Hi, we need an automatic line for makers of three-piece nebulizer cups. Today people put them together by hand, and leaks and missing baffles get through. The line takes loose cups, baffles and caps, assembles and tests them, throws out the bad ones and seals each good set in its own film bag. I want at least 1,600 good sets an hour, with one person filling and minding it. We'd sell about 20 lines a year.

The parts are fixed. The polystyrene cup is 40 mm across, 44 at the rim and 56 high, with a 6.8 mm air nipple underneath. The baffle is 33 x 30 and needs 8 to 20 N to seat. The cap is 46 x 48 with a 22 mm ISO 5356-1 outlet; it goes down 5 mm in two turns and is tightened to a torque we can set from 0.3 to 1.2 N m. A finished set stands 96 high. Every set needs an airflow test and a check that baffle and cap are home. No scratches on the clear cup. Customers buy centre-folded PE film, 340 wide on a 76 mm core.

It has to fit 5 x 3.3 m of floor with the doors shut, under a 2.5 m ceiling, and weigh no more than 1,600 kg. There's one 220 V, 50 Hz supply, with 2.2 kW for us, and air at 0.6 to 0.8 MPa. Hands mustn't reach anything dangerous while it runs, and any stop button or opened guard must stop the whole line. We have the usual machine builder's shop: welding, turning, milling, sheet work, printing and painting, plus outside firms for castings, mouldings, grinding, plating, extrusions and automation parts.

**Design reasoning**

**Two seconds for everything**

1,600 good sets an hour is one every 2.25 s. I design for 2.0 s, or 1,800 an hour, so that rejects and short stops have some room. Loading three parts, seating, capping, testing and unloading can't follow each other in that time, so they must happen at once at separate stations.

The process forces are small: 20 N on a baffle and 1.2 N m on a cap. Speed, location and part supply are the harder problems.

**A dial rather than a straight line**

A straight pallet line with eight places at 230 mm pitch is 1.84 m long before its return. It would take the whole line to about 5.0 m, with nothing to spare. A 700 mm dial with eight nests on a 300 mm radius has the same pitch and fits a 1,250 mm square cell. Seven places work and one is spare.

The dial turns 45° in about 0.55 s, which leaves 1.45 s for work. I choose a bought globoidal cam indexer over a servo table, because its cam locks the dial in dwell without a control loop. The dial is 15 mm aluminium. Dial and nests come to about 1.1 kg m². A modified-sine move in 0.5 s peaks at 5.53 x 0.785 / 0.5² = 17.4 rad/s², so it needs 19 N m before friction, against 80 rated. Its top speed is 1.76 x 45 / 0.5 = 158°/s, just under the 160 rated. A steel dial would need about 50 N m.

The table is steel, ground on both faces to 19 mm. It weighs some 229 kg (1.24² x 0.019 x 7,850), which the mass limit allows, and it takes the station screws in its own threads. One indexer dowel locates in a round hole. The other stands in a slot and only sets the angle, so the two don't fight.

**Getting one part at a time**

Vibratory bowls sort the parts and linear tracks queue them. A gripper pulling straight from a queue would feel its push, so a shuttle first carries one part 50 mm sideways.

Each loader moves 150 mm radially and 75 mm vertically on air cylinders. The lift raises a cup 50 mm clear of its 25 mm deep nest, and carries a finished set 29 mm over the outfeed guides. Acetal fingers with 120° vees centre the part. Nests and shuttles are acetal too, for the cup's sake.

The unloader needs 500 mm to reach the outfeed. At 1,000 mm/s that takes 0.50 s of the 0.55 s available, so starting and stopping get only 0.05 s each.

**Seating the baffle and proving it**

An air cylinder could push the baffle home but wouldn't show that it had seated. I use a 100 W servo, a 5 mm lead ball screw and a 200 N load cell. The motor can push 2π x 0.32 / 0.005 x 0.9 = 360 N, too much for cell and cup, so the punch floats on a spring.

With 1.4 mm wire, 13.6 mm mean diameter and seven coils, its rate is 1.9 N/mm. It is preloaded by 3 mm and sinks 4 mm in use: 7 x 1.9 = 13 N. Even with the ram at its stop, a baffle of the right height sees 12 x 1.9 = 23 N. A camera checks the result.

**Tightening the cap without turning the cup**

A 200 W servo gives 0.64 x 5 = 3.2 N m through a 5:1 gearbox, and its drive limits the torque. Two turns in 0.45 s average 267 rpm, against 300 available, which leaves 0.05 s each to start and stop.

The cup must not turn. Twin 12 mm cylinders press a polyurethane vee on it with 113 N. The vee's two faces carry 142 N together; at a friction of 0.6 and 20 mm radius they hold 1.7 N m.

The chuck is a soft cone on the cap's dome, pressed by a 28 N spring. Its 11.3° flank meets the dome at a radius of 18.5 mm, so at the same friction it carries 28 / sin 11.3° x 0.6 x 0.0185 = 1.6 N m. A cone can also stick, so a fork on the clamp reaches over the cap's skirt. If the chuck lifts the set, the fork stops it after 6 mm, still in its nest.

**Testing from below**

The nipple points down, so a silicone-sleeved nozzle rises 30 mm through the dial. The reject fingers stand just over the cap's shoulder and keep the set down. A camera checks cap height at the same station, and a bad set goes out to a chute.

**Bagging in folded film**

A flow wrapper wants flat film. Ours is already folded, so I hang it vertically, part its plies over a former and let each set slide in through the open edge. That needs height, hence a 16° cleated incline. An L-shaped seal closes the top and the open edge.

If both jaws slid, the rear one would stand in the bag's way out. So the hot jaw slides in from the front, and the cold one swings down from behind and up again.

A 25 mm cylinder at 0.5 MPa gives 245 N. The sprung stripper that clamps the film takes 29 N, which leaves 216 N on 1,363 mm² of rib: 0.16 MPa for 0.5 s. The hot jaw pushes 26 mm below the cold jaw's pivot, 6.4 N m. The cold jaw's cylinder holds it with 245 N x 40 mm = 9.8 N m.

At 180 °C the bar grows about 1 mm between its far screws, so one of them slides in a 7.5 mm hole.

The take-away belt leaves at a right angle. Straight on, it would make the line 5.8 m long.

**Making twenty a year**

Even the commonest pieces, the post feet and the transfer units' end plates, come to only 200 a year each, so nothing earns a mould or die.
- Frames are sawn 40 mm aluminium profile, drilled for screws into the tapped cores.
- Panels and covers are laser-cut and mostly folded, with inside radii equal to the sheet's thickness.
- Carriages, nests and fingers are milled; rollers and spindles are turned.
- Feeder stands are welded square tube.
- The table is plasma-cut from 20 mm plate, then ground, drilled and slotted.

Indexer, motors, cylinders, ball rails, bowls and controls are bought.

**Cables, building and service**

No cable rides on the dial. The unloader's tubes hang in a free loop from a clip at mid-stroke, so the loop reaches about equally far both ways. Pilot check valves hold the lifts when the air is dumped.

The base comes first, then table and indexer. The test head goes in before the dial that covers it. Stations that stand on posts are built on the bench and dowelled to the table, so they return to their places after service. Guard, feeders, conveyors and bagger follow. The film reel sits between two cones, one sprung by 15 mm, and changes without tools.

**Check against the brief**

- **Output:** the cycle gives 1,800 an hour; 1,600 good sets is to be tested. The unloader and the capping spindle are tight, and so are the lifts, which average 375 mm/s against 400, and the cup clamp's return, at 178 against 200. The unloader's and rejecter's grippers close 3 mm in 0.05 s, which takes all of their 60 mm/s and leaves no time to start. They must be faster, or get more of the cycle, which has 0.25 s in hand.
- **One operator:** missed in practice. The cup bowl holds about 8.3 litres inside its ledge. At 85 cm³ for the cylinder round each cup and 55 % packing that is 54 cups, under two minutes. It needs a hopper, and so do the other two bowls. The 110 mm reel is small too: with film 0.1 mm thick when folded it holds 50 m, or 15 minutes. A 180 mm reel would hold 209 m, about an hour's film, but the bagger's head and film guide must make room for it: where the reel sits now it would run 6 mm into the guide's collars, and further back its film would drag over the rear guide's cut edge.
- **Baffle force:** met by calculation. The load cell ends the stroke at the set force, and the spring gives 8 N after 1.2 mm and 20 N after 7.5 mm, of the 9 mm that the ram has left.
- **Cap torque:** the drive covers 0.3 to 1.2 N m; the grips of chuck and cup clamp both rest on an assumed friction, and are to be tested.
- **Airflow and position checks:** every set gets them, but the nozzle is fully up for only 0.1 s. To be tested.
- **Scratches:** to be tested. Tracks and incline guides are bare aluminium; if they mark the cups, they need acetal faces.
- **Bagging:** one set a bag; the seal is to be tested. The standing set must also tip over at the 36 mm step between the belts. The bag is about 330 mm wide for a 96 mm set, which wastes film.
- **Space:** 4.42 x 2.98 m with the reject chute, and 2.19 m high with the beacon, against 5 x 3.3 m and 2.5 m, is met without the hoppers and the reject box; to be checked with them.
- **Mass:** 1,440 kg estimated, within 1,600, but the hoppers, larger reel, front pane, reject box, last panels, incline cover and outfeed tunnel have only the other 160 kg; to be weighed with them.
- **Supply:** missed on ratings. Motors (880 W), feeders (540 W), seal bar (400 W) and 24 V supplies (480 W) make 2.3 kW before losses. 2.2 kW is 10 A on a 16 A breaker, but it is all we have, and the hoppers' drives must share it. Not everything runs flat out at once, so the draw over a cycle must be worked out, and loads cut or staggered until it fits; then to be measured with the hoppers running. Air is regulated to 0.5 MPa, below the 0.6 to 0.8 supplied, met.
- **Stops:** all stop buttons and guard switches act on two linked safety relays; to be tested. The lids over the bowls have no switch, so lifting one stops nothing: missed there. Each lid needs a guard switch on the cell's safety relay, with a way worked out for its lead, and the hoppers must feed the bowls with the lids shut.
- **Hands kept out:** missed. At the front, the 215 mm between table and door sill is open but for the reject chute, and the dial's edge turns 275 mm behind the frame's face. It needs a pane, and the air line that comes in there needs another way. The chute's own opening would still let an arm in, so the chute must end in a closed box that stops the line when it's opened. Under the touch screen a hand could reach the cup loader, so an acrylic pane shuts that gap. At the outfeed an opening about 465 x 645 mm is unguarded, and the unloader's gripper works 175 mm outside the frame. It needs a light curtain, or a tunnel whose mouth, as it must pass a standing set, lies 850 mm from the gripper (ISO 13857). At the bagger's inlet, which must pass a 46 mm set, a hand could follow the 194 mm spout to the hot jaw, so the incline's lane needs a cover that begins 850 mm before the jaw. The gaps round the air unit and the button box need panels that leave the air valve in reach. All this must be there before anyone runs the line.

The hoppers, the larger reel, the lids' switches, the front pane, the reject box, the outfeed's guard, the incline's cover and the last panels aren't in the model that follows yet, and it can't be released without them.

design.py (build123d, millimetres) builds the pieces and their assembly, and ends with product, the parts list, where each made piece names the folder of its shop programs. Its other words: bodies: what moves as one, the first standing still; joins: how the copies of a body hold; joints: a tree, each at 0 in the pose drawn; stops: copies that meet at the end of a range; loops: pins that close a linkage; couples: gears, screws, belts and cables; springs: their two ends; cables: drawn only; order: each copy with the way it comes from, and how far; show: about six seconds of the product at work; yearly: how many are made in a year; spec: the ratings, loads, sizes and flows of such a product; drives: what moves each axis; tools: tool points with their payload. Part 1 of 7:

FILE: design.py
"""Rotary assembly line for three-piece nebulizer cups: cell, feeders, conveyors and film bagger."""

import functools
import math
from collections import defaultdict
from contextlib import contextmanager

from build123d import *


# ---------------------------------------------------------------- main sizes
YEARLY = 20
HALF, HEIGHT = 625, 2000                    # the cell is 1250 square
P, SLOT_W, LIP, SLOT_DEPTH, CORE = 40, 8.2, 4, 12, 6.8      # 40-series profile, slot 8
POST, INNER = HALF - P / 2, HALF - P        # centre and inner face of a corner post
BASE_Z, TABLE_Z, TABLE_T = 120, 895, 19     # the table is ground flat on both faces from 20 plate
RAIL_Z = TABLE_Z - TABLE_T - 2 * P          # underside of the table rails
SHEET = 1.5                                 # doors, panels and covers; inside radius = thickness
DIAL_D, DIAL_T, DIAL_Z = 700, 15, 1095
NESTS, NEST_R, NEST_FLOOR = 8, 300, 10
CUP_Z = DIAL_Z + DIAL_T + NEST_FLOOR
CUP_D, CUP_H, RIM_D, RIM_H, CUP_FLOOR = 40, 56, 44, 8, 24
BAFFLE_D, BAFFLE_H, STEM_D = 33, 30, 14
CAP_D, CAP_H, SKIRT_H, SPIGOT_D = 46, 48, 12, 22            # outlet: 22 mm cone, ISO 5356-1
CAP_Z = CUP_Z + CUP_H - RIM_H                # screwed home
CAP_RISE = 5                                # a loose cap stands this much higher, on the start of its thread
STATION = dict(cup=45, baffle=90, press=135, cap=180, capper=225, reject=270, unload=0)       # 315 is spare

X, Y, Z = Vector(1, 0, 0), Vector(0, 1, 0), Vector(0, 0, 1)
ADD, CUT = Mode.ADD, Mode.SUBTRACT
PITCH = {3: 0.5, 4: 0.7, 5: 0.8, 6: 1, 8: 1.25, 10: 1.5, 12: 1.75, 16: 2}
CLEAR = {3: 3.4, 4: 4.5, 5: 5.5, 6: 6.6, 8: 9, 10: 11, 12: 13.5}
SINK = {3: 6.5, 4: 8, 5: 10, 6: 11, 8: 14}
CLINCH_HOLE = {4: 5.4, 5: 6.4}
DOWEL_SLOT, DOWEL_FLOAT, DOWEL_IN = 8.02, 1, 12     # a clocking dowel's slot: its width, the room each way along it, and how far the pin goes in
PIN_SEAT, ACETAL_PIN_SEAT = 3.98, 3.97      # reamed holes that grip a 4 m6 cross pin (ISO 2338)
EDGE_BREAK = 0.3                            # on cut edges that a hand meets
LARGE_OPENING, DEEP_FLANGE = 150, 40        # it is also on openings with a longer rim, and on the ends of deeper flanges

# material and finish
ALU = ("aluminium 6061-T6", "aluminium")
BLACK_ALU = ("aluminium 6061-T6", "#1d1d1f anodised")
PROFILE = ("aluminium 6063-T6", "#e2e3e5 anodised")
STAINLESS = ("stainless steel 304", "stainless steel")
DARK_SHEET = ("stainless steel 304", "#62635c paint")
NON_STICK = ("stainless steel 304", "#4a4b4d paint")
GALVANISED = ("galvanised steel DX51D", "zinc steel")
GREY_SHEET = ("steel DC01", "#8e9096 paint")
WHITE_SHEET = ("steel DC01", "#e4e2de paint")
BLUE_STEEL = ("mild steel S235", "#a9c4cc paint")
PLATED_STEEL = ("mild steel S235", "nickel")
ACETAL = ("acetal (POM)", "white plastic")
BLACK_ACETAL = ("acetal (POM)", "black plastic")

# ---------------------------------------------------------------- parts list
PIECES, FEATURES = {}, defaultdict(list)


def listed(name, entry):
    """Enters a piece in the parts list; it is built once, and keeps its holes, threads, slots, vees and turned outline for the shop."""
    def enter(build):
        @functools.cache
        @functools.wraps(build)
        def make():
            FEATURES.clear()
            shape = build()
            make.features = {kind: FEATURES[kind] for kind in ("holes", "threads", "slots", "vees", "outlines", "as cut")}
            if FEATURES["threads"]:
                entry["threads"] = FEATURES["threads"]
            return shape
        make.piece, PIECES[name] = name, entry
        return make
    return enter


def made(name, stuff, **more):
    folder = name.lower().replace(" ", "_").replace("-", "")
    return listed(name, {"folder": folder, "material": stuff[0], "finish": stuff[1], **more})


def bought(name, what, finish, grams, **more):
    return listed(name, {"bought": what, "finish": finish, "grams": grams, **more})


# ---------------------------------------------------------------- features
def pm(size):
    return (-size, size)


def grid(xs, ys, zs):
    """All points with these coordinates; each is a number or several."""
    xs, ys, zs = (v if hasattr(v, "__iter__") else (v,) for v in (xs, ys, zs))
    return [Vector(x, y, z) for x in xs for y in ys for z in zs]


def polar(r, angle, z=0):
    return Vector(r * math.cos(math.radians(angle)), r * math.sin(math.radians(angle)), z)


def facing(at, z, x=None):
    """The place at this point whose z axis points along z."""
    return Plane(origin=at, x_dir=x, z_dir=z).location


def face_up(at):
    """The place of a pan that lies with its flanges down."""
    return Pos(at) * Rot(-90, 0, 0)


def several(points):
    return [Vector(p) for p in (points if isinstance(points, list) else [points])]


def block(xs, ys, zs, mode=ADD, r=0, along=Axis.Z):
    """A block between these limits, its edges along one axis rounded by r."""
    box = Solid.make_box(xs[1] - xs[0], ys[1] - ys[0], zs[1] - zs[0], Plane((xs[0], ys[0], zs[0])))
    add(box.fillet(r, box.edges().filter_by(along)) if r else box, mode=mode)


def boss(d, points, way, length, mode=ADD):
    """Round bosses that run from these points along way."""
    with Locations(*[facing(p, way) for p in several(points)]):
        Cylinder(d / 2, length, align=(Align.CENTER, Align.CENTER, Align.MIN), mode=mode)


def drill(d, points, way, depth, pitch=None):
    boss(d, points, way, depth, CUT)
    FEATURES["holes"] += [(d, p, way, depth, pitch) for p in several(points)]


def thread(male, d, points, way, length, pitch=None):
    for p in several(points):
        FEATURES["threads"].append({"male": male, "d": d, "pitch": pitch or PITCH[d], "from": list(p), "to": list(p + way * length)})


def tap_drill(d, pitch):
    return round((d - pitch) * 10 + 0.01) / 10


def tap(d, points, way, depth, pitch=None, blind=False):
    """Tapped holes; under a blind one the tap drill goes three pitches deeper."""
    drill(d, points, way, depth, pitch or PITCH[d])
    thread(False, d, points, way, depth, pitch)
    if blind:
        boss(tap_drill(d, PITCH[d]), points, way, depth + 3 * PITCH[d], CUT)


def counterbore(m, points, way, depth, sink):
    drill(CLEAR[m], points, way, depth)
    drill(SINK[m], points, way, sink)


def slot(d, a, b, way, depth):
    """A round-ended slot from centre a to centre b."""
    a, b = Vector(a), Vector(b)
    with BuildSketch(Plane((a + b) / 2, b - a, way)) as sketch:
        SlotCenterToCenter((b - a).length, d)
    extrude(sketch.sketch, depth, dir=way, mode=CUT)
    FEATURES["slots"].append((d, a, b, way, depth))


def dowel_slot(at, toward, depth):
    """A slot down from a top face, for an 8 mm dowel (ISO 2338) that only clocks: it points toward the pin or spigot that locates."""
    way = toward.normalized() * DOWEL_FLOAT
    slot(DOWEL_SLOT, at - way, at + way, -Z, depth)


def vee(plane, half, angle, r, depth):
    """A vee groove along the plane's normal; it opens toward the plane's y from a corner at its origin, which is rounded by r."""
    rise = half / math.tan(math.radians(angle / 2))
    with BuildSketch(plane) as sketch:
        Polygon((0, 0), (half, rise), (-half, rise), align=None)
        fillet(sketch.vertices().sort_by(Axis.Y)[0], r)
    extrude(sketch.sketch, depth, dir=plane.z_dir, mode=CUT)
    FEATURES["vees"].append((plane, half, rise, r, depth))


def prism(plane, corners, depth, mode=ADD, r=0):
    """An outline on this plane, extruded along its normal."""
    with BuildSketch(plane) as sketch:
        Polygon(*corners, align=None)
        if r:
            fillet(sketch.vertices(), r)
    extrude(sketch.sketch, depth, dir=plane.z_dir, mode=mode)


def turned(outline, at=(0, 0, 0), way=Z, mode=ADD):
    """An outline of (radius, height) points, revolved about way."""
    plane = Plane(origin=at, z_dir=way)
    face = Face(Wire.make_polygon([plane.from_local_coords((r, 0, z)) for r, z in outline]))
    revolve(face, Axis(at, way), mode=mode)
    FEATURES["outlines"].append(outline)


def fold(a, b, up, t, angle, leg):
    """A flange on the sheet's edge from a to b, folded toward up; leg is its flat length or its outline.
    a and b lie on the face away from up, with the sheet on their right. Gives the plane of the flange."""
    a, b = Vector(a), Vector(b)
    along, width = (b - a).normalized(), (b - a).length
    hinge = Axis(a + up * 2 * t, along)
    revolve(Face(Wire.make_polygon([a, b, b + up * t, a + up * t])), hinge, angle)
    turn = Axis((0, 0, 0), along)
    plane = Plane(hinge.position - up.rotate(turn, angle) * 2 * t, along, up.rotate(turn, angle))
    prism(plane, leg if isinstance(leg, list) else [(0, 0), (width, 0), (width, leg), (0, leg)], t)
    return plane


def tray(w, h, depth, t=SHEET, sides=None):
    """A pan of w x h with its face on y = 0 and four flanges toward +y; the side flanges may be deeper."""
    x, z = w / 2 - 2 * t, h / 2 - 2 * t
    block(pm(x), (0, t), pm(z))
    corners = [(-x, 0, -z), (x, 0, -z), (x, 0, z), (-x, 0, z)]
    for k, deep in enumerate([depth, sides or depth] * 2):
        fold(corners[k], corners[(k + 1) % 4], Y, t, 90, deep - 2 * t)


def channel(length, w, h, t):
    """A channel along x from 0, its floor on z = 0 and its walls toward +z."""
    y = w / 2 - 2 * t
    block((0, length), pm(y), (0, t))
    fold((0, y, 0), (length, y, 0), Z, t, 90, h - 2 * t)
    fold((length, -y, 0), (0, -y, 0), Z, t, 90, h - 2 * t)


def cut_edges(sheet):
    """The edges of a sheet's outline and large openings, on both faces; and apart, with the way out of the metal, those of deep flanges that meet in a corner."""
    faces_at = defaultdict(list)
    for face in sheet.faces():
        for edge in face.edges():
            faces_at[edge].append(face)
    flats = sheet.faces().filter_by(GeomType.PLANE).sort_by(SortBy.AREA, reverse=True)
    backs = [f for f in flats if f.area > 0.99 * flats[0].area and f.normal_at().dot(flats[0].normal_at()) < -0.99]
    skin = [flats[0], min(backs, key=lambda f: (f.center() - flats[0].center()).length)]
    for face in skin:       # both faces run on round the bends
        for edge in face.outer_wire().edges():
            skin += [f for f in faces_at[edge] if f not in skin and f.normal_at(edge @ 0.5).dot(face.normal_at(edge @ 0.5)) > 0.99]
    wires = [f.outer_wire() for f in skin] + [w for f in skin for w in f.inner_wires() if w.length > LARGE_OPENING]
    rim = [e for w in wires for e in w.edges() if not all(f in skin for f in faces_at[e])]
    bends = [(f.axis_of_rotation, set(f.vertices())) for f in skin if f.geom_type == GeomType.CYLINDER]

    def in_corner(face):
        axes = [axis for axis, ends in bends if ends & set(face.vertices())]
        return face not in skin and not all(axis.is_parallel(axes[0], 1) for axis in axes)
    free = [e for e in rim if not any(map(in_corner, faces_at[e]))]
    return free, [(e, sum((f.normal_at() for f in faces_at[e]), Vector())) for e in rim if e not in free and e.length > DEEP_FLANGE]


def deburred(build):
    """The last feature of a cut sheet that is too large to tumble: its edges are broken at the bench."""
    @functools.wraps(build)
    def make():
        with BuildPart() as part:
            add(build())
            FEATURES["as cut"].append(part.part)
            free, corners = cut_edges(part.part)
            chamfer(free, EDGE_BREAK)
            for long in sorted({round(edge.length, 1) for edge, _ in corners}):     # these stop where the bend begins
                with Locations(*[facing(edge @ 0.5, edge % 0.5, out) for edge, out in corners if round(edge.length, 1) == long]):
                    Box(EDGE_BREAK * math.sqrt(2), 2 * EDGE_BREAK, long, mode=CUT)
        return part.part
    return make


def bar_outline(d, long):
    return [(0, 0), (d / 2 - 0.5, 0), (d / 2, 0.5), (d / 2, long - 0.5), (d / 2 - 0.5, long), (0, long)]


def rod(d, long, m, ends=2):
    """A round bar along z, tapped at one or both ends."""
    with BuildPart() as part:
        turned(bar_outline(d, long))
        for z, way in ((0, Z), (long, -Z))[:ends]:
            tap(m, (0, 0, z), way, 3 * m, blind=True)
    return part.part


def spacer(d, long, m):
    with BuildPart() as part:
        turned(bar_outline(d, long))
        drill(CLEAR[m], (0, 0, 0), Z, long)
    return part.part


# ---------------------------------------------------------------- aluminium profile
SINGLE, DOUBLE, ELL = ((0, 0),), ((0, -P / 2), (0, P / 2)), ((0, 0), (-P, 0), (0, P))
SLOT_HALF = [(SLOT_W / 2, 0), (SLOT_W / 2, LIP), (10, LIP), (10, 6.5), (4.5, SLOT_DEPTH)]
VOID_HALF = [(17.5, -7.5), (17.5, 7.5), (9, 7.5), (4.5, SLOT_DEPTH), (-4.5, SLOT_DEPTH), (-9, 7.5), (-17.5, 7.5), (-17.5, -7.5)]
CORE_TAP = 24


@functools.cache
def profile_section(cells):
    """The section of a profile made of 40 mm cells: a slot in each free face, a core in each cell."""
    with BuildSketch() as section:
        with Locations(*cells):
            Rectangle(P, P)
        chamfer(section.vertices().filter_by(lambda v: sum(abs(v.X - x) + abs(v.Y - y) <= P for x, y in cells) == 1), 1.5)
        for x, y in cells:
            taken = [(round(x + polar(P, a).X), round(y + polar(P, a).Y)) in cells for a in (0, 90, 180, 270, 0)]
            for k in range(4):
                shape = VOID_HALF if taken[k] else SLOT_HALF + [(-u, v) for u, v in SLOT_HALF[::-1]]
                with Locations(Location((x, y, 0), (0, 0, 90 * k)) * Location((P / 2, 0, 0), (0, 0, 90))):
                    Polygon(*shape, align=None, mode=CUT)
                    if not taken[k] and not taken[k + 1]:
                        with Locations((15, 5)):
                            Rectangle(6, 6, mode=CUT)
        with Locations(*cells):
            Circle(CORE / 2, mode=CUT)
    return section.sketch


def profile(cells, length, tapped=2, cores=None, across=()):
    """A length of profile along z, its cores tapped M8 at no, one or both ends; across: (height, way) of screws through it."""
    with BuildPart() as bar:
        extrude(profile_section(cells), length, dir=Z)
        for z, way in ((0, Z), (length, -Z))[:tapped]:
            tap(8, [Vector(x, y, z) for x, y in cores or cells], way, CORE_TAP)
        for z, way in across:
            thick = P * (len(cells) if way.Y else 1)
            counterbore(8, Z * z - way * thick / 2, way, thick, thick - P + SLOT_DEPTH)       # the head seats on the last core
    return bar.part


# ---------------------------------------------------------------- standard parts
CAP_HEAD = {3: (5.5, 2.5), 4: (7, 3), 5: (8.5, 4), 6: (10, 5), 8: (13, 6), 12: (18, 10)}        # across, key
BUTTON_HEAD = {4: (7.6, 2.2, 2.5), 5: (9.5, 2.75, 3), 6: (10.5, 3.3, 4), 8: (14, 4.4, 5)}       # across, high, key


def socket(key, top, depth):
    with BuildSketch(Plane.XY.offset(top)) as hexagon:
        RegularPolygon(key / 2, 6, major_radius=False)
    extrude(hexagon.sketch, -depth, mode=CUT)


@functools.cache
def cap(m, length):
    @listed(f"Cap screw M{m}x{length}", {"bought": f"ISO4762 M{m}x{length}"})
    def make_cap_screw():
        across, key = CAP_HEAD[m]
        with BuildPart() as screw:
            boss(m, (0, 0, 0), -Z, length)
            boss(across, (0, 0, 0), Z, m)
            socket(key, m, 0.55 * m)
        return screw.part
    make_cap_screw.length = length
    return make_cap_screw


@functools.cache
def button(m, length):
    @listed(f"Button screw M{m}x{length}", {"bought": f"ISO7380 M{m}x{length}"})
    def make_button_screw():
        across, high, key = BUTTON_HEAD[m]
        with BuildPart() as screw:
            turned([(0, -length), (m / 2, -length), (m / 2, 0), (across / 2, 0), (across / 2, 0.3 * high), (0.65 * key, high), (0, high)])
            socket(key, high, 0.65 * high)
        return screw.part
    make_button_screw.length = length
    return make_button_screw


@functools.cache
def set_screw(m, length):
    @listed(f"Set screw M{m}x{length}", {"bought": f"ISO4026 M{m}x{length}"})
    def make_set_screw():
        with BuildPart() as screw:
            turned([(0, 0), (m / 2, 0), (m / 2, 0.6 - length), (m / 2 - 0.6, -length), (0, -length)])
            socket(m / 2, 0, m / 2)
        return screw.part
    make_set_screw.length = length
    return make_set_screw


SHOULDER = {8: (6, 11, 13, 5.5, 4), 10: (8, 13, 16, 7, 5)}      # thread, its length, head across and high, key


@functools.cache
def shoulder_screw(d, length):
    m, threaded, across, high, key = SHOULDER[d]

    @bought(f"Shoulder screw {d}x{length}", f"shoulder screw ISO 7379, {d} x {length}, M{m}", "blackened steel", round(0.0062 * (d * d * length + m * m * threaded + across ** 2 * high)))
    def make_shoulder_screw():      # z = 0 is the shoulder, which bears on the work
        with BuildPart() as screw:
            turned([(0, -threaded), (m / 2, -threaded), (m / 2, 0), (d / 2 - 0.02, 0), (d / 2 - 0.02, length), (across / 2, length), (across / 2, length + high), (0, length + high)])
            socket(key, length + high, 0.6 * high)
            thread(True, m, (0, 0, 0), -Z, threaded)
        return screw.part
    make_shoulder_screw.length = length + threaded
    return make_shoulder_screw


@functools.cache
def dowel(d, length):
    @listed(f"Dowel {d}x{length}", {"bought": f"ISO2338 {d}x{length}"})
    def make_dowel():
        with BuildPart() as pin:
            boss(d, (0, 0, 0), Z, length)
            chamfer(pin.edges().filter_by(GeomType.CIRCLE), d / 10)
        return pin.part
    return make_dowel


@listed("Countersunk screw M8x30", {"bought": "ISO10642 M8x30"})
def make_table_screw():
    with BuildPart() as screw:
        turned([(0, -30), (4, -30), (4, -4.96), (8.96, 0), (0, 0)])
        socket(5, 0, 3.8)
    return screw.part


def nut(d, across, high):
    with BuildPart() as part:
        with BuildSketch():
            RegularPolygon(across / 2, 6, major_radius=False)
            Circle(d / 2, mode=CUT)
        extrude(amount=high)
    return part.part


@listed("Nut M16", {"bought": "ISO4032 M16"})
def make_nut_m16():
    return nut(16, 24, 14.8)


@listed("Thin nut M10", {"bought": "ISO4035 M10x1"})
def make_thin_nut_m10():
    return nut(10, 16, 5)


@listed("Thin nut M8", {"bought": "ISO4035 M8x1"})
def make_thin_nut_m8():
    return nut(8, 13, 4)


NUT_M8_T = 6.8


@listed("Nut M8", {"bought": "ISO4032 M8"})
def make_nut_m8():
    return nut(8, 13, NUT_M8_T)


@listed("Nut M6", {"bought": "ISO4032 M6"})
def make_nut_m6():
    return nut(6, 10, 5.2)


def clinch_nut(m, across):
    with BuildPart() as part:
        boss(across, (0, 0, 0), Z, 2)
        boss(CLINCH_HOLE[m], (0, 0, 0), -Z, 0.9)
        drill(m, (0, 0, 2), -Z, 2.9)
    return part.part


@listed("Clinch nut M4", {"bought": "CLINCH M4"})
def make_clinch_nut_m4():
    return clinch_nut(4, 7.9)


@bought("Clinch nut M5", "self-clinching nut M5, hardened stainless steel, for stainless sheet up to 90 HRB", "stainless steel", 0.7)
def make_clinch_nut_m5():   # harder than the 304 of the beds, film guide and hood lid
    thread(False, 5, Z * 2, -Z, 2.9)
    return clinch_nut(5, 8.7)


WASHER_T, WASHER_M5_T = 1.6, 1.0


def washer(outer, bore, t=WASHER_T):
    with BuildPart() as part:
        boss(outer, (0, 0, 0), Z, t)
        drill(bore, (0, 0, 0), Z, t)
    return part.part


@bought("Washer M5", "large steel washer ISO 7093, 5.3 x 15 x 1", "steel", 1.2)
def make_washer_m5():
    return washer(15, 5.3, WASHER_M5_T)


@bought("Washer M6", "large steel washer ISO 7093, 6.4 x 18 x 1.6", "steel", 2.8)
def make_washer_m6():
    return washer(18, 6.4)


@bought("Large washer M8", "large steel washer ISO 7093, 8.4 x 24 x 2", "steel", 6)
def make_large_washer_m8():
    return washer(24, 8.4, 2)


@listed("Washer M8", {"bought": "ISO7089 M8"})
def make_washer_m8():
    return washer(16, 8.4)


END_WASHER_T = {6: 5, 12: 10}       # they span a hub's bore


@bought("End washer M6", "hardened shaft-end washer 6.4 x 22 x 5", "steel", 14)
def make_end_washer_m6():
    return washer(22, 6.4, END_WASHER_T[6])


@bought("End washer M12", "hardened shaft-end washer 13 x 40 x 10", "steel", 88)
def make_end_washer_m12():
    return washer(40, 13, END_WASHER_T[12])


def knob(m, stud, neck, d, high, lobes=0):
    with BuildPart() as part:
        turned([(0, -stud), (m / 2, -stud), (m / 2, 0), (m, 0), (m, neck), (d / 2, neck + 2), (d / 2, neck + high - 3), (d / 2 - 4, neck + high), (0, neck + high)])
        for k in range(lobes):
            drill(0.3 * d, polar(0.56 * d, k * 360 / lobes, neck), Z, high)
        thread(True, m, (0, 0, 0), -Z, stud)
    return part.part


def hammer_nut(m):
    """Drops into the slot and is turned a quarter; z = 0 is the profile's face, and x runs along the slot."""
    with BuildPart() as part:
        prism(Plane.YZ.offset(-3.9), [(-9, -LIP), (9, -LIP), (9, -6.4), (6, -9), (-6, -9), (-9, -6.4)], 7.8)
        tap(m, (0, 0, -LIP), -Z, 9 - LIP)
    return part.part


@bought("Hammer nut M5", "hammer nut M5 for slot 8", "zinc steel", 4)
def make_hammer_nut_m5():
    return hammer_nut(5)


@bought("Hammer nut M6", "hammer nut M6 for slot 8", "zinc steel", 4)
def make_hammer_nut_m6():
    return hammer_nut(6)


@bought("Slot nut M8", "sliding T-slot nut M8 for slot 8", "zinc steel", 12)
def make_slot_nut():
    with BuildPart() as part:
        prism(Plane.YZ.offset(-10), [(-9.5, -LIP), (9.5, -LIP), (9.5, -6.4), (5.5, -10.5), (-5.5, -10.5), (-9.5, -6.4)], 20)
        tap(8, (0, 0, -LIP), -Z, 10.5 - LIP)
    return part.part


# ---------------------------------------------------------------- fitting
PLACED, BODIES, STEPS = defaultdict(list), defaultdict(list, frame=[]), [[]]
JOINS, JOINTS, STOPS, LOOPS, COUPLES, DRIVES, TOOLS, SPRINGS, CABLES = ([] for _ in range(9))
TABLE_TAPS, TABLE_HOLES = defaultdict(list), defaultdict(list)      # by size: where units are bolted to the table


def listing(v):
    return [round(c, 4) + 0 for c in v]


class Unit:
    """A part of the machine with a frame of its own. It notes each copy's place, its body and its way in."""

    def __init__(self, at=Location(), body="frame"):
        self.at, self.body = at, body

    def sub(self, at=Location(), body=None):
        return Unit(self.at * at, body or self.body)

    def point(self, p):
        return (self.at * Location(Vector(p))).position

    def way(self, v):
        return self.point(v) - self.at.position

    def copy(self, make, at=(0, 0, 0), body=None):
        PLACED[make].append(self.at * (at if isinstance(at, Location) else Location(Vector(at))))
        name = f"{make.piece}-{len(PLACED[make])}"
        BODIES[body or self.body].append(name)
        return name

    def step(self, names, way, travel=80, then=None, **more):
        """The copies come from way; then: a move that goes before, for places that are reached round a corner."""
        route = {"path": [listing(self.way(way * travel)), listing(self.way(then))]} if then else {"from": listing(self.way(way)), "travel": travel}
        STEPS[-1].append({"put": list(names), **route, **more})
        return names

    def put(self, make, at=(0, 0, 0), way=Z, travel=80, then=None):
        return self.step([self.copy(make, at)], way, travel, then)[0]

    def put_all(self, make, places, way=Z, travel=80, then=None):
        return self.step([self.copy(make, at) for at in places], way, travel, then)

    def put_unit(self, parts, at=(0, 0, 0), way=Z, travel=80):
        """The fixed and moving parts of one bought unit in one step, each as (piece, body) or (piece, body, own place)."""
        return self.step([self.copy(make, own[0] if own else at, body) for make, body, *own in parts], way, travel)

    def screws(self, make, points, into, travel=None, then=None):
        return self.put_all(make, [facing(p, -into) for p in several(points)], -into, travel or make.length + 2, then)

    def hammer_nuts(self, m, points, out, along):
        for p in points:
            name = self.copy(make_hammer_nut_m5 if m == 5 else make_hammer_nut_m6, facing(p, out, along))
            self.step([name], out, 15, turn={"at": listing(self.point(p)), "axis": listing(self.way(out)), "angle": 90})

    def clinch_nuts(self, m, points, out, sheet):
        """Nuts that are pressed into the back of this sheet."""
        nuts = self.put_all(make_clinch_nut_m4 if m == 4 else make_clinch_nut_m5, [facing(p, out) for p in points], out, 6)
        JOINS.extend([name, sheet, "press"] for name in nuts)

    def bolt_down(self, make, m, points, then=None):
        """Screws that go down into the table, which is tapped for them."""
        TABLE_TAPS[m] += [self.point(p) for p in points]
        return self.screws(make, points, -Z, then=then)

    @contextmanager
    def group(self, name, way=Z, travel=80, then=None):
        """What is put inside is built on the bench, and then fitted as one."""
        STEPS.append([])
        yield
        steps = STEPS.pop()
        STEPS[-1].append({"group": name, "steps": steps})
        self.step(["@" + name], way, travel, then)

    def joint(self, name, kind, on, at, axis, span=None, ends=None, **more):
        """A joint that moves the body of the same name; ends: the two copies that meet at each end of its range."""
        JOINTS.append({"name": name, "type": kind, "on": on, "moves": name, "at": listing(self.point(at)),
                       "axis": listing(self.way(axis)), **({"range": list(span)} if span else {}), **more})
        STOPS.extend({"joint": name, "at": end, "between": list(pair)} for end, pair in zip(span or (), ends or ()))


def drive(joint, by, rated, peak, speed, brake=False):
    DRIVES.append({"joint": joint, "by": list(by), "rated": rated, "peak": peak, "speed": speed, "brake": brake})


def copies(make):
    return [make().moved(at) for at in PLACED[make]]


cell = Unit()
front, right, back, left = SIDES = [Unit(Rot(0, 0, a)) for a in (0, 90, 180, 270)]     # each has its face on y = -HALF


# ================================================================ base frame and table
LOWER_Z = (BASE_Z + 2 * P, RAIL_Z)          # the opening of the lower doors
LOWER_H, LOWER_MID, LOWER_X = LOWER_Z[1] - LOWER_Z[0], sum(LOWER_Z) / 2, INNER - P
WALL = 6                                    # of a corner connector
CASTOR_X, FLOOR_T, FLOOR_SCREW_X, TABLE_SCREW_X, TABLE_SINK = 520, 2, 200, 300, 18
PLATE_HALF = HALF - 5
PANEL_DEPTH, PANEL_SCREW = 30, 90           # flange of a fixed panel; its screws from the ends
ISOLATOR = (490, 700)
FAN_AT, FAN_PITCH = (300, 100), 105         # 120 mm fan
GLAND_AT = [(x, -230) for x in (-440, -400, -360, -320)]
BACKPLATE_Y, BACKPLATE_SCREW_X = -280, pm(380)


def connector(high, foot):
    """A hollow corner: rails come to its -x and +y faces, the post to its top."""
    with BuildPart() as part:
        block(pm(P / 2), pm(P / 2), (0, high))
        fillet(part.edges().filter_by(Axis.Z).sort_by(Axis((0, 0, 0), (1, -1, 0)))[-1], 8)
        block(pm(P / 2 - WALL), pm(P / 2 - WALL), (12 if foot else WALL, high - WALL), CUT)
        for way in (-X, Y):
            drill(CLEAR[8], grid(0, 0, range(P // 2, high, P)), way, P / 2)
            drill(15, grid(0, 0, range(P // 2, high, P)), -way, P / 2)
        drill(CLEAR[8], (0, 0, high), -Z, WALL)
        if foot:
            tap(16, (0, 0, 0), Z, 12)
        else:
            drill(15, (0, 0, 0), Z, WALL)
    return part.part


@bought("Base corner", "three-way corner connector for 40 x 80 profile, die-cast", "black paint", 210)
def make_base_corner():
    return connector(2 * P, True)


@bought("Top corner", "three-way corner connector for 40 x 40 profile, die-cast", "black paint", 100)
def make_top_corner():
    return connector(P, False)


@made("Base rail", PROFILE)
def make_base_rail():
    return profile(DOUBLE, 2 * INNER)


@made("Drilled base rail", PROFILE)
def make_drilled_base_rail():
    return profile(DOUBLE, 2 * INNER, across=[(INNER, Y)])


@made("Base post", PROFILE)
def make_base_post():
    return profile(ELL, LOWER_H, cores=SINGLE)


@made("Base mullion", PROFILE)
def make_base_mullion():
    return profile(SINGLE, LOWER_H)


def levelling_foot(pad, rise, top, m=16, lean=0, sole=0):
    with BuildPart() as part:
        rim = [(pad / 2 - 3, 0), (pad / 2 - 3, sole), (pad / 2, sole)] if sole else [(pad / 2, 0)]
        turned([(0, 0), *rim, (pad / 2, 0.35 * rise + sole), (pad / 4, 0.8 * rise), (m * 0.8, rise), (0, rise)])
        way = Z.rotate(Axis.Y, lean)
        boss(1.4 * m, Z * (rise - 2), way, 16)
        boss(m, Z * (rise - 2), way, top - rise + 2)
        thread(True, m, Z * (rise - 2) + way * 16, way, top - rise - 14)
    return part.part


@bought("Levelling foot", "levelling foot M16, pad 80", "stainless steel", 420)
def make_levelling_foot():
    return levelling_foot(80, 18, BASE_Z + 16)


@bought("Castor", "swivel castor, wheel 65, stem M8", "black plastic", 450)
def make_castor():
    with BuildPart() as part:
        boss(8, (0, 0, 0), Z, FLOOR_T + 11)
        thread(True, 8, (0, 0, 0), Z, FLOOR_T + 11)
        boss(56, (0, 0, 0), -Z, 16)
        prism(Plane.XZ.offset(-24), [(-24, -16), (24, -16), (32, -80), (8, -80)], 48)
        block((-30, 40), pm(20), (-85, -22), CUT)
        boss(65, (20, -18, -72), Y, 36)
        boss(10, (20, -24, -72), Y, 48)
    return part.part


def notched_square(half, notch, t):
    corner = [Vector(half, notch), Vector(notch, notch), Vector(notch, half)]
    prism(Plane.XY, [tuple(p.rotate(Axis.Z, a))[:2] for a in (0, 90, 180, 270) for p in corner], t)


def on_all_sides(points):
    return [side.point(p) for side in SIDES for p in points]


CASTOR_AT = [Vector(x, y, 0) for x in pm(CASTOR_X) for y in pm(POST)]
COMPUTER_AT, COMPUTER_SCREWS = Vector(250, -450, 0), grid(pm(125), 0, 0)
FLOOR_NUTS = grid(BACKPLATE_SCREW_X, BACKPLATE_Y + P / 2, 0) + [COMPUTER_AT + p for p in COMPUTER_SCREWS]


@made("Floor sheet", GALVANISED)
@deburred
def make_floor_sheet():
    with BuildPart() as part:
        notched_square(PLATE_HALF, INNER - 1, FLOOR_T)
        drill(CLEAR[8], CASTOR_AT, Z, FLOOR_T)
        drill(CLEAR[5], on_all_sides([(FLOOR_SCREW_X, -POST, 0)]), Z, FLOOR_T)
        drill(CLINCH_HOLE[4], FLOOR_NUTS, Z, FLOOR_T)
    return part.part


@made("Table plate", PLATED_STEEL)
def make_table_plate():
    with BuildPart() as part:
        notched_square(PLATE_HALF, INNER - 2, TABLE_T)
        with Locations(*on_all_sides(grid(pm(TABLE_SCREW_X), -POST, TABLE_T))):
            CounterSinkHole(CLEAR[8] / 2, TABLE_SINK / 2, counter_sink_angle=90)
        drill(CLEAR[8], on_all_sides(grid(pm(TABLE_SCREW_X), -POST, TABLE_T)), -Z, TABLE_T)
        for m, points in TABLE_TAPS.items():
            tap(m, [Vector(p.X, p.Y, TABLE_T) for p in points], -Z, TABLE_T)
        for d, points in TABLE_HOLES.items():
            drill(d, [Vector(p.X, p.Y, TABLE_T) for p in points], -Z, TABLE_T)
        dowel_slot(INDEXER_DOWELS[1] + Z * TABLE_T, INDEXER_DOWELS[0] - INDEXER_DOWELS[1], DOWEL_IN + 1)
    return part.part


def panel_screws(w, h):
    return grid(pm(w / 2), P / 2, pm(h / 2 - PANEL_SCREW))


def fixed_panel(w, h):
    """A pan that fills an opening of the frame and is screwed to the slots at its sides."""
    tray(w, h - 1, PANEL_DEPTH)
    drill(CLEAR[5], grid(-w / 2, P / 2, pm(h / 2 - PANEL_SCREW)), X, SHEET)
    drill(CLEAR[5], grid(w / 2, P / 2, pm(h / 2 - PANEL_SCREW)), -X, SHEET)


def fit_panel(side, make, xs, zs):
    """Fits a fixed panel between these limits; gives its frame."""
    w, h = xs[1] - xs[0], zs[1] - zs[0]
    panel = side.sub(Pos(sum(xs) / 2, -HALF, sum(zs) / 2))
    for way in (X, -X):
        panel.hammer_nuts(5, [p for p in panel_screws(w, h) if p.dot(way) > 0], -way, Z)
    panel.put(make, way=-Y)
    for way in (X, -X):
        panel.screws(button(5, 12), [p - way * SHEET for p in panel_screws(w, h) if p.dot(way) > 0], way, then=Y * 60)
    return panel


FAN_SCREWS = [Vector(FAN_AT[0], 0, FAN_AT[1]) + p for p in grid(pm(FAN_PITCH / 2), 0, pm(FAN_PITCH / 2))]


@made("Vented panel", DARK_SHEET)
@deburred
def make_vented_panel():
    with BuildPart() as part:
        fixed_panel(2 * LOWER_X, LOWER_H)
        for z in range(-40, 41, 16):
            slot(8, (FAN_AT[0] - 40, 0, FAN_AT[1] + z), (FAN_AT[0] + 40, 0, FAN_AT[1] + z), Y, SHEET)
        drill(CLEAR[4], FAN_SCREWS, Y, SHEET)
        drill(16.5, [Vector(x, 0, z) for x, z in GLAND_AT], Y, SHEET)
    return part.part


@bought("Cabinet fan", "filter fan 120 mm 24 V 4 W", "black plastic", 260)
def make_cabinet_fan():
    with BuildPart() as part:
        block(pm(60), (0, 38), pm(60), r=6, along=Axis.Y)
        drill(114, (0, 0, 0), Y, 38)
        boss(48, (0, 4, 0), Y, 34)
        block(pm(58), (33, 38), pm(4))
        block(pm(4), (33, 38), pm(58))
        tap(4, grid(pm(FAN_PITCH / 2), 0, pm(FAN_PITCH / 2)), Y, 12)
    return part.part


ISOLATOR_PANEL_X = (P / 2, LOWER_X)
ISOLATOR_AT = Vector(ISOLATOR[0] - sum(ISOLATOR_PANEL_X) / 2, 0, ISOLATOR[1] - LOWER_MID)
ISOLATOR_SCREWS = grid(0, 0, pm(26))


@made("Isolator panel", ("stainless steel 304", "#8c877a paint"))
@deburred
def make_isolator_panel():
    with BuildPart() as part:
        fixed_panel(LOWER_X - P / 2, LOWER_H)
        drill(38, ISOLATOR_AT, Y, SHEET)
        drill(CLEAR[4], [ISOLATOR_AT + p for p in ISOLATOR_SCREWS], Y, SHEET)
    return part.part


@bought("Isolator", "main switch 2-pole 230 V 20 A, lockable", "#e8401c plastic", 180)
def make_isolator():
    with BuildPart() as part:
        block(pm(32), (-9, 0), pm(36), r=6, along=Axis.Y)
        boss(56, (0, -9, 0), -Y, 12)
        block(pm(7), (-38, -21), pm(27), r=4, along=Axis.Y)
        boss(36, (0, 0, 0), Y, 55)
        tap(4, ISOLATOR_SCREWS, -Y, 8)
    return part.part


@bought("Cable gland", "cable gland M16 x 1.5", "black plastic", 9)
def make_cable_gland():
    with BuildPart() as part:
        turned([(5.5, -9), (8, -9), (8, 0), (10.5, 0), (10.5, 19), (8, 24), (5.5, 24)])
        thread(True, 16, (0, 0, 0), -Z, 9, 1.5)
    return part.part


@bought("Gland nut", "lock nut M16 x 1.5", "black plastic", 2)
def make_gland_nut():
    thread(False, 16, (0, 0, 0), Z, 5, 1.5)
    return nut(16, 22, 5)


def fit_through(panel, make, lock, points, t=SHEET, out=-Y):
    """Units that pass through a sheet and are held by a nut behind it."""
    names = panel.put_all(make, [facing(p, out) for p in points], out, 60)
    panel.put_all(lock, [facing(Vector(p) - out * t, -out) for p in points], -out, 45)
    return names


def fit_bezel(panel, make, at, screws, t=SHEET, travel=80):
    """A unit that lies on a panel's face and is screwed from behind."""
    name = panel.put(make, at, -Y, travel)
    panel.screws(button(4, 8), [Vector(at) + p + Y * t for p in screws], -Y)
    return name


def fit_rail_ring(z, flipped):
    """Four 40 x 80 rails with their slot nuts and corners; the posts come to the top, or (flipped) to the underside."""
    up = -Z if flipped else Z
    for side in SIDES:
        side.put(make_drilled_base_rail if side is right else make_base_rail, facing((-INNER, -POST, z + P), X, Y * up.Z), Z)
    for side in SIDES if flipped else (front, back):
        for x in pm(TABLE_SCREW_X if flipped else CASTOR_X):
            side.put(make_slot_nut, facing((x, -POST, z + P - up.Z * P), -up, X), X * math.copysign(1, x), INNER - abs(x) + 15)
    for side in SIDES:
        side.put(make_base_corner, facing((POST, -POST, z + P - up.Z * P), up, -Y if flipped else X))
        side.screws(button(8, 25), grid(INNER + WALL, -POST, (z + P / 2, z + 1.5 * P)), -X, 45)
        side.screws(button(8, 25), grid(POST, -INNER - WALL, (z + P / 2, z + 1.5 * P)), Y, 45)


fit_rail_ring(BASE_Z, False)
for side in SIDES:
    side.put(make_base_post, (POST, -POST, LOWER_Z[0]))
    side.screws(button(8, 25), (POST, -POST, LOWER_Z[0] - WALL), Z, 110)
    side.hammer_nuts(5, [(FLOOR_SCREW_X, -POST, BASE_Z)], -Z, X)
right.put(make_base_mullion, (0, -POST, LOWER_Z[0]))
right.screws(cap(8, 50), (0, -POST, BASE_Z + P + SLOT_DEPTH), Z, 110)
floor = cell.sub(Pos(0, 0, BASE_Z - FLOOR_T))
with floor.group("floor", -Z):
    floor.clinch_nuts(4, FLOOR_NUTS, -Z, floor.put(make_floor_sheet))
cell.screws(button(5, 12), on_all_sides([(FLOOR_SCREW_X, -POST, BASE_Z - FLOOR_T)]), Z)
cell.put_all(make_castor, [Pos(p + Z * (BASE_Z - FLOOR_T)) * Rot(0, 0, 180) for p in CASTOR_AT], -Z, 20)
cell.put_all(make_nut_m16, on_all_sides([(POST, -POST, BASE_Z - 14.8)]), -Z, 20)
cell.put_all(make_levelling_foot, on_all_sides([(POST, -POST, 0)]), -Z, 40)
fit_rail_ring(RAIL_Z, True)
cell.screws(button(8, 25), on_all_sides([(POST, -POST, RAIL_Z + WALL)]), -Z, 110)
right.screws(cap(8, 50), (0, -POST, RAIL_Z + P - SLOT_DEPTH), -Z, 110)
back_panel, left_panel = (fit_panel(side, make_vented_panel, pm(LOWER_X), LOWER_Z) for side in (back, left))
for panel in (back_panel, left_panel):
    panel.put(make_cabinet_fan, (FAN_AT[0], SHEET, FAN_AT[1]), Y)
    panel.screws(button(4, 12), FAN_SCREWS, Y)
    fit_through(panel, make_cable_gland, make_gland_nut, [(x, 0, z) for x, z in GLAND_AT])
isolator_panel = fit_panel(right, make_isolator_panel, ISOLATOR_PANEL_X, LOWER_Z)
fit_bezel(isolator_panel, make_isolator, ISOLATOR_AT, ISOLATOR_SCREWS)


# ---------------------------------------------------------------- catches of the doors
DOOR_GAP, DOOR_DEPTH, CATCH_IN = 3, 20, 45
STRIKE_W, STRIKE_T, STRIKE_SCREW_Z = 44, 6, (LOWER_Z[0] - P / 2, LOWER_Z[1] + P / 2)


@bought("Door catch", "magnetic door catch with coded safety switch 24 V", "black plastic", 45)
def make_door_catch():
    with BuildPart() as part:
        block(pm(20), (0, 6), (-45, 10))
        block(pm(20), (DOOR_DEPTH - P, 0), (-45, -P / 2 - 1))
        drill(CLEAR[5], (0, 0, 0), Y, 6)
    return part.part


@made("Strike bar", ALU)
def make_strike_bar():      # the tongues of the locks turn in behind it
    with BuildPart() as part:
        block(pm(STRIKE_W / 2), (0, STRIKE_T), (STRIKE_SCREW_Z[0] - 12, STRIKE_SCREW_Z[1] + 12), r=3, along=Axis.Y)
        drill(CLEAR[5], grid(0, 0, STRIKE_SCREW_Z), Y, STRIKE_T)
    return part.part


def fit_catch(side, x, z):
    """A catch behind the rail whose underside is at z."""
    at = Vector(x, -INNER, z + P / 2)
    side.hammer_nuts(5, [at], Y, X)
    name = side.put(make_door_catch, at, Y, 30)
    side.screws(button(5, 16), at + Y * 6, -Y)
    return name


lower_catches = [fit_catch(front, -CATCH_IN, RAIL_Z), fit_catch(front, CATCH_IN, RAIL_Z), fit_catch(right, -P / 2 - CATCH_IN, RAIL_Z)]
for side, x in ((front, 0), (right, -(P + DOOR_GAP) / 2)):
    side.hammer_nuts(5, grid(x, -INNER, STRIKE_SCREW_Z), Y, X)
    side.put(make_strike_bar, (x, -INNER, 0), Y, 30)
    side.screws(button(5, 16), grid(x, STRIKE_T - INNER, STRIKE_SCREW_Z), -Y)


# ================================================================ controls in the base
BACKPLATE, BACKPLATE_T = (900, TABLE_Z - TABLE_T - BASE_Z), 2
DUCT_Z, DUCT_L, DUCT_SCREW_X = (320, 110, -110, -320), 840, pm(380)
DIN_Z, DIN_L, DIN_H, DIN_W = pm(215), 400, 7.5, 35          # top-hat rail TS 35, IEC 60715
DIN_X, DIN_SCREW_X = pm(210), pm(180)
DRIVE_X, DRIVE_SCREW_Z = dict(filter=-340, inverter=-190, press=-40, capper=60, belts=200), pm(72)
PROTECTOR_X, LINK_X, BRANCH_X = -150, 130, dict(feeders=-110, motors=105, servos=150)        # along their rails
EARTH_AT, TABLE_EARTH_AT = Vector(-410, 0, -40), Vector(-300, -520, TABLE_Z - TABLE_T)
BACKPLATE_NUTS = (grid(DUCT_SCREW_X, 0, DUCT_Z) + grid([x + s for x in DIN_X for s in DIN_SCREW_X], 0, DIN_Z)
                  + grid(DRIVE_X.values(), 0, DRIVE_SCREW_Z) + [EARTH_AT])
HEAD_NUTS = grid(BACKPLATE_SCREW_X, P / 2, BACKPLATE[1] / 2)


@made("Backplate", GALVANISED)
def make_backplate():
    with BuildPart() as part:
        tray(*BACKPLATE, PANEL_DEPTH, BACKPLATE_T)
        drill(CLINCH_HOLE[4], BACKPLATE_NUTS, Y, BACKPLATE_T)
        drill(CLINCH_HOLE[4], HEAD_NUTS, -Z, BACKPLATE_T)
        drill(CLEAR[4], grid(BACKPLATE_SCREW_X, P / 2, -BACKPLATE[1] / 2), Z, BACKPLATE_T)
    return part.part


@bought("Earth stud", "earth terminal stud M4 with toothed washer and lock nut", "brass", 8)
def make_earth_stud():
    with BuildPart() as part:
        turned([(0, -6), (2, -6), (2, 0), (6, 0), (6, 4), (3, 4), (3, 14), (0, 14)])
        thread(True, 4, (0, 0, 0), -Z, 6)
    return part.part


@bought("Wiring duct", "slotted wiring duct 40 x 40", "grey plastic", 300)
def make_wiring_duct():
    with BuildPart() as part:
        block(pm(DUCT_L / 2), (-40, 0), pm(20))
        block(pm(DUCT_L / 2), (-40, -2), pm(18.5), CUT)
        with Locations((0, -24, 0)):
            with GridLocations(40, 1, 21, 1):
                Box(14, 32, 40, mode=CUT)
        drill(CLEAR[4], grid(DUCT_SCREW_X, 0, 0), -Y, 2)
    return part.part


@bought("DIN rail", "top-hat rail TS 35 x 7.5, 400 long", "zinc steel", 135)
def make_din_rail():
    half = [(0, 13.5), (1 - DIN_H, 13.5), (1 - DIN_H, DIN_W / 2), (-DIN_H, DIN_W / 2), (-DIN_H, 12.5), (-1, 12.5)]
    with BuildPart() as part:
        prism(Plane.YZ.offset(-DIN_L / 2), half + [(y, -z) for y, z in half[::-1]], DIN_L)
        drill(CLEAR[4], grid(DIN_SCREW_X, 0, 0), -Y, 1)
    return part.part


def rail_unit(w, h, deep, poles):
    """A housing that clips on the rail, with a row of terminals above and below its face."""
    with BuildPart() as part:
        block(pm(w / 2), (-0.7 * deep, -3), pm(h / 2))
        block(pm(w / 2), (-deep, -3), pm(h / 2 - 16))
        block(pm(w / 2), (-DIN_H, 1 - DIN_H), pm(DIN_W / 2), CUT)
        block(pm(w / 2), (-DIN_H, 0), pm(DIN_W / 2 - 0.5), CUT)
        drill(4.5, grid([(k + 0.5) * w / poles - w / 2 for k in range(poles)], -0.7 * deep, pm(h / 2 - 8)), Y, 5)
    return part.part


@bought("Breaker", "circuit breaker 2-pole C16, 230 V 16 A", "white plastic", 230)
def make_breaker():
    return rail_unit(36, 82, 75, 2)


@bought("Branch breaker", "circuit breaker 2-pole C6, 230 V 6 A", "white plastic", 230)
def make_branch_breaker():
    return rail_unit(36, 82, 75, 2)


@bought("Circuit protector", "electronic circuit protector 24 V, eight channels set from 1 to 6 A", "#9a9c9e plastic", 170)
def make_circuit_protector():
    return rail_unit(45, 90, 115, 4)


@bought("Contactor", "contactor 230 V 18 A, coil 24 V, mirror contacts", "#3c3f44 plastic", 480)
def make_contactor():
    return rail_unit(45, 78, 95, 4)


@bought("Safety relay", "two-channel safety relay 24 V 6 A", "#e8c820 plastic", 190)
def make_safety_relay():
    return rail_unit(23, 100, 115, 3)


@bought("Power supply", "power supply 230 V to 24 V 10 A, 240 W", "aluminium", 1000)
def make_power_supply():
    return rail_unit(63, 125, 115, 6)


@bought("PLC", "PLC 24 V, 64 inputs, 40 outputs, two pulse axes, load cell input", "#33363b plastic", 900)
def make_plc():
    return rail_unit(220, 90, 85, 20)


@bought("Terminal strip", "terminal blocks 2.5 mm2, 500 V 24 A, 24 poles", "#9a9c9e plastic", 240)
def make_terminal_strip():
    return rail_unit(150, 60, 50, 12)


LINK_W, LINK_POLES = 75, dict(mains=-31.25, stop=6.25, signals=31.25)


@bought("Link terminals", "terminal blocks 2.5 mm2, 500 V 24 A: L, N and earth, a partition, and eight poles for 24 V", "#9a9c9e plastic", 130)
def make_link_terminals():      # the cores of the cable between cell and bagger are parted here
    with BuildPart() as part:
        add(rail_unit(LINK_W, 60, 50, 6))
        block(pm(1), (-56, -10), pm(33))
    return part.part


def wall_unit(w, deep, fins):
    """A housing on a finned back, with a lug above and below, and plugs on its face."""
    with BuildPart() as part:
        block(pm(w / 2), (-3, 0), pm(80))
        block(pm(w / 2), (-deep, 0), pm(64), r=3, along=Axis.Y)
        for k in range(fins):
            block((8 * k - 4 * fins + 2, 8 * k - 4 * fins + 6), (-35, -5), pm(64), CUT)
        for z in (-40, 0, 40):
            block(pm(8), (-deep - 10, -deep), (z - 14, z + 14))
        drill(CLEAR[4], grid(0, 0, DRIVE_SCREW_Z), -Y, 3)
    return part.part


@bought("Mains filter", "mains filter 230 V 16 A", "zinc steel", 600)
def make_mains_filter():
    return wall_unit(60, 50, 0)


@bought("Inverter", "inverter 230 V 0.75 kW 4 A with brake output and safe torque off", "#2c2e33 plastic", 1100)
def make_inverter():
    return wall_unit(85, 135, 8)

@bought("Servo drive", "servo drive 230 V 200 W, 6 A peak, with brake output and safe torque off", "#2c2e33 plastic", 850)
def make_servo_drive():
    return wall_unit(45, 150, 4)


@bought("Belt drive", "two-channel speed controller 230 V 2 x 90 W", "#55585e plastic", 600)
def make_belt_drive():
    return wall_unit(70, 110, 6)


@bought("Vision computer", "fanless vision computer 24 V 60 W", "#26282c paint", 3200)
def make_vision_computer():
    with BuildPart() as part:
        block(pm(135), pm(80), (0, 3))
        block(pm(112), pm(80), (0, 70))
        with Locations((0, 0, 66)):
            with GridLocations(14, 1, 15, 1):
                Box(8, 160, 12, mode=CUT)
        drill(CLEAR[4], COMPUTER_SCREWS, Z, 3)
    return part.part


def fit_din_rail(plate, at, units):
    """A rail with its units, as (piece, x)."""
    rail = plate.sub(Pos(at))
    name = rail.put(make_din_rail, way=-Y, travel=20)
    rail.screws(button(4, 8), grid(DIN_SCREW_X, -1, 0), Y)
    for make, x in units:
        JOINS.append([rail.put(make, (x, 0, 0), -Y, 20), name, "snap"])


backplate = cell.sub(Pos(0, BACKPLATE_Y, BASE_Z + BACKPLATE[1] / 2))
with backplate.group("backplate", Z, 800):
    pan = backplate.put(make_backplate)
    backplate.clinch_nuts(4, [p + Y * BACKPLATE_T for p in BACKPLATE_NUTS], Y, pan)
    backplate.clinch_nuts(4, [p - Z * BACKPLATE_T for p in HEAD_NUTS], -Z, pan)
    for z in DUCT_Z:
        backplate.put(make_wiring_duct, (0, 0, z), -Y)
        backplate.screws(button(4, 8), grid(DUCT_SCREW_X, -2, z), Y, 50)
    fit_din_rail(backplate, Vector(DIN_X[0], 0, DIN_Z[1]), [(make_breaker, -150), (make_contactor, -80), (make_contactor, -25), (make_safety_relay, 35),
                     (make_power_supply, 110)])
    fit_din_rail(backplate, Vector(DIN_X[1], 0, DIN_Z[1]), [(make_circuit_protector, PROTECTOR_X), (make_plc, 0)])
    fit_din_rail(backplate, Vector(DIN_X[0], 0, DIN_Z[0]), [(make_terminal_strip, 0), *[(make_branch_breaker, x) for x in BRANCH_X.values()]])
    fit_din_rail(backplate, Vector(DIN_X[1], 0, DIN_Z[0]), [(make_terminal_strip, 0), (make_link_terminals, LINK_X)])
    for make, x in zip((make_mains_filter, make_inverter, make_servo_drive, make_servo_drive, make_belt_drive), DRIVE_X.values()):
        backplate.put(make, (x, 0, 0), -Y)
        backplate.screws(button(4, 8), grid(x, -3, DRIVE_SCREW_Z), Y)
    backplate.put(make_earth_stud, facing(EARTH_AT, -Y), -Y, 20)
cell.screws(button(4, 8), grid(BACKPLATE_SCREW_X, BACKPLATE_Y + P / 2, BASE_Z + BACKPLATE_T), -Z, then=Y * 40)
cell.put(make_vision_computer, COMPUTER_AT + Z * BASE_Z, Z, 100)
cell.screws(button(4, 8), [COMPUTER_AT + p + Z * (BASE_Z + 3) for p in COMPUTER_SCREWS], -Z)
TABLE_TAPS[4].append(TABLE_EARTH_AT)
with cell.group("table"):
    cell.put(make_table_plate, (0, 0, TABLE_Z - TABLE_T))
    cell.put(make_earth_stud, facing(TABLE_EARTH_AT, -Z), -Z, 20)
cell.screws(make_table_screw, on_all_sides(grid(pm(TABLE_SCREW_X), -POST, TABLE_Z - 0.04)), -Z, 35)
TABLE_HOLES[CLEAR[4]] += grid(BACKPLATE_SCREW_X, BACKPLATE_Y + P / 2, 0)
cell.screws(cap(4, 25), grid(BACKPLATE_SCREW_X, BACKPLATE_Y + P / 2, TABLE_Z), -Z)


# ================================================================ indexer and dial
INDEXER_H, CAM_AT, CAM_D = DIAL_Z - TABLE_Z, Vector(110, 0, 95), 30
INDEXER_SCREWS, INDEXER_DOWELS = grid((-90, 182), pm(131), 0), [Vector(-50, 131, 0), Vector(135, -131, 0)]
GEARBOX_Y, CAM_END, GEARBOX_SCREWS, MOTOR_AT = 150, 276, grid(pm(20), 0, pm(54)), Vector(160, 225, 0)
HUB_R, SPIGOT = 55, 60
HUB_SCREWS, HUB_DOWEL = [polar(HUB_R, a) for a in range(0, 360, 60)], polar(HUB_R, 30)
NEST_SCREWS, NEST_DOWELS, NEST_H, NEST_BORE = grid(-12, pm(30), 0), grid(10, pm(30), 0), 35, 20
POCKET_D, LEAD_IN = CUP_D + 0.2, 1.5
DWELL_SWITCH_AT = Vector(CAM_AT.X - 52, -115, CAM_AT.Z)
INDEXER = "globoidal cam indexer (reducer), 110 centres, 8 stops, 270 degree index, with overload clutch"
INDEX_MOTOR = "worm gear motor 15:1 with brake, 230 V 400 W"       # its brake hangs under the table, and is serviced there through the side door


@bought("Indexer housing", INDEXER, "#3f4a56 paint", 38000)
def make_indexer_housing():
    with BuildPart() as part:
        block((-115, 200), pm(145), (0, 20), r=15)
        block((-115, 200), pm(115), (0, 172), r=15)
        block((CAM_AT.X - 60, CAM_AT.X + 60), (100, GEARBOX_Y), (CAM_AT.Z - 65, CAM_AT.Z + 65), r=8, along=Axis.Y)
        boss(76, CAM_AT - Y * 100, -Y, 21)                  # bearing cover
        block((200, 206), pm(80), (40, 150), r=8, along=Axis.X)     # inspection cover
        block((-95, 182), pm(80), (32, 148), CUT, 15)       # oil room
        drill(100, (0, 0, 10), Z, 156)
        drill(71, (0, 0, 160), Z, 20)
        drill(62, CAM_AT - Y * 97, Y, 194)
        drill(CAM_D + 1, CAM_AT, -Y, 130)
        drill(37, CAM_AT, Y, GEARBOX_Y)
        drill(CLEAR[12], INDEXER_SCREWS, Z, 20)
        drill(8, INDEXER_DOWELS, Z, 20)
        tap(8, [CAM_AT + p + Y * GEARBOX_Y for p in GEARBOX_SCREWS], -Y, 18)
        tap(5, DWELL_SWITCH_AT, Y, 12)
    return part.part


def roller_bearing(bore, outside, wide):
    with BuildPart() as part:
        boss(outside, (0, 0, 0), Z, wide)
        drill(bore + 0.1, (0, 0, 0), Z, wide)
    return part.part


@bought("Turret bearing", INDEXER, "steel", 480)
def make_turret_bearing():      # tapered roller bearing 32914
    return roller_bearing(70, 100, 20)


@bought("Cam bearing", INDEXER, "steel", 200)
def make_cam_bearing():         # tapered roller bearing 30206
    return roller_bearing(CAM_D, 62, 17)


@bought("Indexer turret", INDEXER, "steel", 9500)
def make_indexer_turret():
    with BuildPart() as part:
        turned([(15, 11), (35, 11), (35, CAM_AT.Z - 18), (54, CAM_AT.Z - 18), (54, CAM_AT.Z + 18), (35, CAM_AT.Z + 18), (35, 176), (70, 176),
                (70, INDEXER_H), (SPIGOT / 2 - 0.015, INDEXER_H), (SPIGOT / 2 - 0.015, INDEXER_H + 7), (SPIGOT / 2 - 1, INDEXER_H + 8), (15, INDEXER_H + 8)])
        for k in range(NESTS):      # cam followers
            boss(22, polar(50, (k + 0.5) * 360 / NESTS, CAM_AT.Z), polar(1, (k + 0.5) * 360 / NESTS), 20)
        tap(8, [p + Z * INDEXER_H for p in HUB_SCREWS], -Z, 18)
        drill(8, HUB_DOWEL + Z * INDEXER_H, -Z, DOWEL_IN)
    return part.part


@bought("Indexer cam", INDEXER, "steel", 5500)
def make_indexer_cam():
    with BuildPart() as part:
        boss(CAM_D, (0, -143, 0), Y, 143 + CAM_END - 1)
        tap(12, Y * (CAM_END - 1), -Y, 36)
        boss(36, Y * (GEARBOX_Y + 2), -Y, 54)       # shoulder for the gear motor's hollow shaft
        boss(100, (0, -40, 0), Y, 80)
        with Locations(Rot(90, 0, 0)):
            Torus(CAM_AT.X, 71.5, mode=CUT)
        block(pm(4), (170, 245), (11, 18))          # key 8 x 7, DIN 6885
        block((-60, 0), (-143, -135), (6, 22))      # in dwell, this flag covers the switch
    return part.part


@bought("Index motor", INDEX_MOTOR, "#35608c paint", 15500)
def make_index_motor():
    worm = MOTOR_AT - X * CAM_AT.X
    with BuildPart() as part:
        block(pm(60), (GEARBOX_Y, GEARBOX_Y + 12), pm(65), r=8, along=Axis.Y)
        boss(100, (0, GEARBOX_Y, 0), Y, 120)
        boss(64, worm - Z * 38, Z, 80)
        boss(44, worm, -Z, 80)
        turned([(0, -72), (50, -72), (50, -85), (62, -95), (62, -290), (65, -290), (65, -375), (55, -385), (0, -385)], worm)
        drill(46, (0, GEARBOX_Y, 0), Y, 120)
        drill(CLEAR[8], [p + Y * GEARBOX_Y for p in GEARBOX_SCREWS], Y, 12)
    return part.part


@bought("Index motor output", INDEX_MOTOR, "steel", 900)
def make_index_motor_output():
    with BuildPart() as part:
        boss(45.8, Y * (GEARBOX_Y + 2), Y, CAM_END - GEARBOX_Y - 2)
        drill(CAM_D, (0, GEARBOX_Y, 0), Y, 130)
        block(pm(4), (GEARBOX_Y, GEARBOX_Y + 130), (0, 18.3), CUT)
    return part.part


SENSOR_T = 11


@bought("Sensor", "photoelectric sensor, block type, range set up to 300 mm, 24 V 20 mA", "#26272b plastic", 20)
def make_sensor():
    with BuildPart() as part:
        block(pm(8), (-12, 22), (0, SENSOR_T), r=2)
        drill(CLEAR[5], (0, 0, 0), Z, SENSOR_T)
        drill(7, (0, 14, SENSOR_T), -Z, 1)
    return part.part


def fit_sensor(unit, at, out, along=Z, in_slot=False, way=None):
    if in_slot:
        unit.hammer_nuts(5, [at], out, along)
    unit.put(make_sensor, facing(at, out, along.cross(out)), way or out, 25)
    unit.screws(cap(5, 20), Vector(at) + out * SENSOR_T, -out)


def on_all_nests(points):
    return [(p + X * NEST_R).rotate(Axis.Z, k * 360 / NESTS) for k in range(NESTS) for p in points]
